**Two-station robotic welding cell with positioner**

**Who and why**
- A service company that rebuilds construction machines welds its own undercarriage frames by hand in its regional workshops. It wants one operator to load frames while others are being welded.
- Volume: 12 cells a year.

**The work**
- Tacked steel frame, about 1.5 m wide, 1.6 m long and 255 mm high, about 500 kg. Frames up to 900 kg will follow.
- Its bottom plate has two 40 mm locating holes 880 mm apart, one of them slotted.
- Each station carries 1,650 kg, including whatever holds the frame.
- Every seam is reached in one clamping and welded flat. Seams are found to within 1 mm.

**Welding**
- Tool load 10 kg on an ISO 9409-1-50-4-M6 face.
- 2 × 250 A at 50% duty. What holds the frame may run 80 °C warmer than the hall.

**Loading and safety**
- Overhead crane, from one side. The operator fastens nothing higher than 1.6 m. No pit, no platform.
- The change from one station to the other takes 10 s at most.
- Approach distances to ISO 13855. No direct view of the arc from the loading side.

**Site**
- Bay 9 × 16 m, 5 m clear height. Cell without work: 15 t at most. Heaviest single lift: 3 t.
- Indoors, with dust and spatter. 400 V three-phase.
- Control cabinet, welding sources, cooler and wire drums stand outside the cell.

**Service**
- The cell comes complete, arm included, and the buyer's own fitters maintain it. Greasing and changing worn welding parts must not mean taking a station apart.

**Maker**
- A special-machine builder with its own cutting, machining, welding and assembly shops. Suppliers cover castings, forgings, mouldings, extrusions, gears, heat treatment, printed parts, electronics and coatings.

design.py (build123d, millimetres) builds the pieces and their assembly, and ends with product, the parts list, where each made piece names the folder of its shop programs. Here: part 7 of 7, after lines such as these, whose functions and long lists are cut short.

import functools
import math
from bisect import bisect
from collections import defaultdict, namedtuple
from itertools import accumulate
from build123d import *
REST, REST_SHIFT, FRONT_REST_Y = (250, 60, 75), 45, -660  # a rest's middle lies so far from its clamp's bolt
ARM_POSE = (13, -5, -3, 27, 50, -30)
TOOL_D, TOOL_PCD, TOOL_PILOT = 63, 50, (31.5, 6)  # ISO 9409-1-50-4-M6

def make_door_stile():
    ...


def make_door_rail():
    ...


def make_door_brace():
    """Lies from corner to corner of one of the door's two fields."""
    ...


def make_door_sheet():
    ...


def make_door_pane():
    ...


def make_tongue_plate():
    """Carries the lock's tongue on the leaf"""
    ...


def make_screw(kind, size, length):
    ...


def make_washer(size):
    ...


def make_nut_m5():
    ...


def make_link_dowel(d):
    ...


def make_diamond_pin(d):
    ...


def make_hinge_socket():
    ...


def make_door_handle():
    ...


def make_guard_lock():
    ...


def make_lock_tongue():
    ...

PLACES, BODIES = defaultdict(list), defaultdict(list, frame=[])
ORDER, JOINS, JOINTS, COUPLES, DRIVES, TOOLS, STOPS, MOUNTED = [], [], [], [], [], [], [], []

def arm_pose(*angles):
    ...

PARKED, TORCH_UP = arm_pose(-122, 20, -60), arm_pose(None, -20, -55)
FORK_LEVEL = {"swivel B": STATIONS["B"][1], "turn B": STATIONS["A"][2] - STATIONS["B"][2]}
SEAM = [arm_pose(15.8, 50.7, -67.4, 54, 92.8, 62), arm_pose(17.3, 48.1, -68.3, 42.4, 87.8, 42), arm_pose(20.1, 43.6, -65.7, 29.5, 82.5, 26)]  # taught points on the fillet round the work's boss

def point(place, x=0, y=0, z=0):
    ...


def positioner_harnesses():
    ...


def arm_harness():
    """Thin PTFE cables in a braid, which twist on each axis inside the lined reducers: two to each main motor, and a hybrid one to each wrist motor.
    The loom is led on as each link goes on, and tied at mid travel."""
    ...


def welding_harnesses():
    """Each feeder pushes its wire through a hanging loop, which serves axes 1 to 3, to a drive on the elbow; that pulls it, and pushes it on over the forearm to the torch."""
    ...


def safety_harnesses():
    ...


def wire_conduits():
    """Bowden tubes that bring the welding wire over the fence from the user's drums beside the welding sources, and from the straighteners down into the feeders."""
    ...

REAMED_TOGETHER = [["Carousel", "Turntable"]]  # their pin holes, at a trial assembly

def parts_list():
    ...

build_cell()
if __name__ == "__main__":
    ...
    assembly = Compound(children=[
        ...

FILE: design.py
        *[place * make_door_stile() for place in PLACES["Door stile"]],  # Door stile
        *[place * make_door_rail() for place in PLACES["Door rail"]],  # Door rail
        *[place * make_door_brace() for place in PLACES["Door brace"]],  # Door brace
        *[place * make_door_sheet() for place in PLACES["Door sheet"]],  # Door sheet
        *[place * make_tongue_plate() for place in PLACES["Tongue plate"]],  # Tongue plate
        *[place * make_hinge_socket() for place in PLACES["Hinge socket"]],  # Hinge socket
        *[place * make_door_pane() for place in PLACES["Door pane"]],  # Door pane
        *[place * make_nut_m5() for place in PLACES["Nut M5"]],  # Nut M5
        *[place * make_door_handle() for place in PLACES["Door handle"]],  # Door handle
        *[place * make_lock_tongue() for place in PLACES["Lock tongue"]],  # Lock tongue
        *[place * make_guard_lock() for place in PLACES["Guard lock"]],  # Guard lock
        *[place * make_screw("ISO4017", 10, 16) for place in PLACES["Hex bolt M10x16"]],  # Hex bolt M10x16
        *[place * make_screw("ISO4017", 10, 25) for place in PLACES["Hex bolt M10x25"]],  # Hex bolt M10x25
        *[place * make_screw("ISO4017", 10, 55) for place in PLACES["Hex bolt M10x55"]],  # Hex bolt M10x55
        *[place * make_screw("ISO4017", 10, 100) for place in PLACES["Hex bolt M10x100"]],  # Hex bolt M10x100
        *[place * make_screw("ISO4017", 12, 25) for place in PLACES["Hex bolt M12x25"]],  # Hex bolt M12x25
        *[place * make_screw("ISO4017", 16, 45) for place in PLACES["Hex bolt M16x45"]],  # Hex bolt M16x45
        *[place * make_screw("ISO4017", 20, 35) for place in PLACES["Hex bolt M20x35"]],  # Hex bolt M20x35
        *[place * make_screw("ISO4017", 20, 55) for place in PLACES["Hex bolt M20x55"]],  # Hex bolt M20x55
        *[place * make_screw("ISO4017", 20, 60) for place in PLACES["Hex bolt M20x60"]],  # Hex bolt M20x60
        *[place * make_screw("ISO4017", 20, 110) for place in PLACES["Hex bolt M20x110"]],  # Hex bolt M20x110
        *[place * make_screw("ISO4026", 4, 6) for place in PLACES["Set screw M4x6"]],  # Set screw M4x6
        *[place * make_screw("ISO4762", 4, 8) for place in PLACES["Cap screw M4x8"]],  # Cap screw M4x8
        *[place * make_screw("ISO4762", 4, 16) for place in PLACES["Cap screw M4x16"]],  # Cap screw M4x16
        *[place * make_screw("ISO4762", 5, 12) for place in PLACES["Cap screw M5x12"]],  # Cap screw M5x12
        *[place * make_screw("ISO4762", 5, 16) for place in PLACES["Cap screw M5x16"]],  # Cap screw M5x16
        *[place * make_screw("ISO4762", 5, 20) for place in PLACES["Cap screw M5x20"]],  # Cap screw M5x20
        *[place * make_screw("ISO4762", 6, 16) for place in PLACES["Cap screw M6x16"]],  # Cap screw M6x16
        *[place * make_screw("ISO4762", 6, 20) for place in PLACES["Cap screw M6x20"]],  # Cap screw M6x20
        *[place * make_screw("ISO4762", 6, 25) for place in PLACES["Cap screw M6x25"]],  # Cap screw M6x25
        *[place * make_screw("ISO4762", 6, 55) for place in PLACES["Cap screw M6x55"]],  # Cap screw M6x55
        *[place * make_screw("ISO4762", 8, 16) for place in PLACES["Cap screw M8x16"]],  # Cap screw M8x16
        *[place * make_screw("ISO4762", 8, 25) for place in PLACES["Cap screw M8x25"]],  # Cap screw M8x25
        *[place * make_screw("ISO4762", 8, 30) for place in PLACES["Cap screw M8x30"]],  # Cap screw M8x30
        *[place * make_screw("ISO4762", 6, 12) for place in PLACES["Cap screw M6x12"]],  # Cap screw M6x12
        *[place * make_screw("ISO4762", 10, 30) for place in PLACES["Cap screw M10x30"]],  # Cap screw M10x30
        *[place * make_screw("ISO4762", 10, 40) for place in PLACES["Cap screw M10x40"]],  # Cap screw M10x40
        *[place * make_screw("ISO4762", 10, 50) for place in PLACES["Cap screw M10x50"]],  # Cap screw M10x50
        *[place * make_screw("ISO4762", 12, 30) for place in PLACES["Cap screw M12x30"]],  # Cap screw M12x30
        *[place * make_screw("ISO4762", 12, 40) for place in PLACES["Cap screw M12x40"]],  # Cap screw M12x40
        *[place * make_screw("ISO4762", 12, 45) for place in PLACES["Cap screw M12x45"]],  # Cap screw M12x45
        *[place * make_screw("ISO4762", 16, 45) for place in PLACES["Cap screw M16x45"]],  # Cap screw M16x45
        *[place * make_screw("ISO4762", 16, 70) for place in PLACES["Cap screw M16x70"]],  # Cap screw M16x70
        *[place * make_screw("ISO4762", 20, 70) for place in PLACES["Cap screw M20x70"]],  # Cap screw M20x70
        *[place * make_screw("ISO7380", 5, 10) for place in PLACES["Button screw M5x10"]],  # Button screw M5x10
        *[place * make_screw("anchor", 8, 60) for place in PLACES["Anchor M8x60"]],  # Anchor M8x60
        *[place * make_screw("anchor", 12, 100) for place in PLACES["Anchor M12x100"]],  # Anchor M12x100
        *[place * make_screw("anchor", 20, 160) for place in PLACES["Anchor M20x160"]],  # Anchor M20x160
        *[place * make_washer(4) for place in PLACES["Washer M4"]],  # Washer M4
        *[place * make_washer(10) for place in PLACES["Washer M10"]],  # Washer M10
        *[place * make_washer(12) for place in PLACES["Washer M12"]],  # Washer M12
        *[place * make_washer(16) for place in PLACES["Washer M16"]],  # Washer M16
        *[place * make_link_dowel(5) for place in PLACES["Dowel 5x16"]],  # Dowel 5x16
        *[place * make_link_dowel(8) for place in PLACES["Dowel 8x24"]],  # Dowel 8x24
        *[place * make_diamond_pin(3) for place in PLACES["Diamond pin 3x8"]],  # Diamond pin 3x8
        *[place * make_diamond_pin(5) for place in PLACES["Diamond pin 5x16"]],  # Diamond pin 5x16
        *[place * make_diamond_pin(6) for place in PLACES["Diamond pin 6x20"]],  # Diamond pin 6x20
        *[place * make_diamond_pin(8) for place in PLACES["Diamond pin 8x24"]],  # Diamond pin 8x24
    ])

    product = {
        "name": "Two-station robotic welding cell with five-axis fork positioner",
        "yearly": 12,
        "pieces": parts_list(),
        "bodies": BODIES,
        "joins": JOINS,
        "joints": JOINTS,
        "stops": STOPS,
        "couples": COUPLES,
        "drives": DRIVES,
        "tools": TOOLS,
        "harnesses": [*welding_harnesses(), arm_harness(), *positioner_harnesses(), *safety_harnesses()],
        "cables": wire_conduits(),
        "order": ORDER,
        "tolerances": {"together": REAMED_TOGETHER},
        "stands": False,
        "mounted": MOUNTED,
        "part_of": "workshop floor",  # a whole machine, whose anchors go into the hall's concrete
        "spec": {"grams": 12200000,
                 "volts": 400, "mates": [["Tool flange-1", f"PCD {TOOL_PCD}"]],
                 "loads": [{"on": f"Fixture rest-{k + 1}", "newtons": 2500, "way": [0, 0, -1], "at": point(place, z=REST[2])} for k, place in enumerate(PLACES["Fixture rest"][:4])]},
        "show": [
            {"move": SEAM[0], "seconds": 0.5},
            {"move": SEAM[1] | {"swivel B": 7, "turn B": 5}, "seconds": 0.5, "steady": True},
            {"move": SEAM[2] | {"swivel B": 14, "turn B": 10}, "seconds": 0.5, "steady": True},
            {"move": arm_pose(*ARM_POSE) | TORCH_UP, "seconds": 0.6},
            {"move": PARKED | {"axis 4": 60, "axis 5": 40, "axis 6": -90}, "seconds": 0.7},
            {"move": FORK_LEVEL, "seconds": 0.8},
            {"move": {"index": 180}, "seconds": 1.8},
            {"move": {"swivel A": -FORK_LEVEL["swivel B"], "turn A": -FORK_LEVEL["turn B"]}, "seconds": 0.8},
            {"move": arm_pose(*ARM_POSE) | TORCH_UP, "seconds": 0.6},
            {"move": SEAM[0], "seconds": 0.7},
        ],
    }
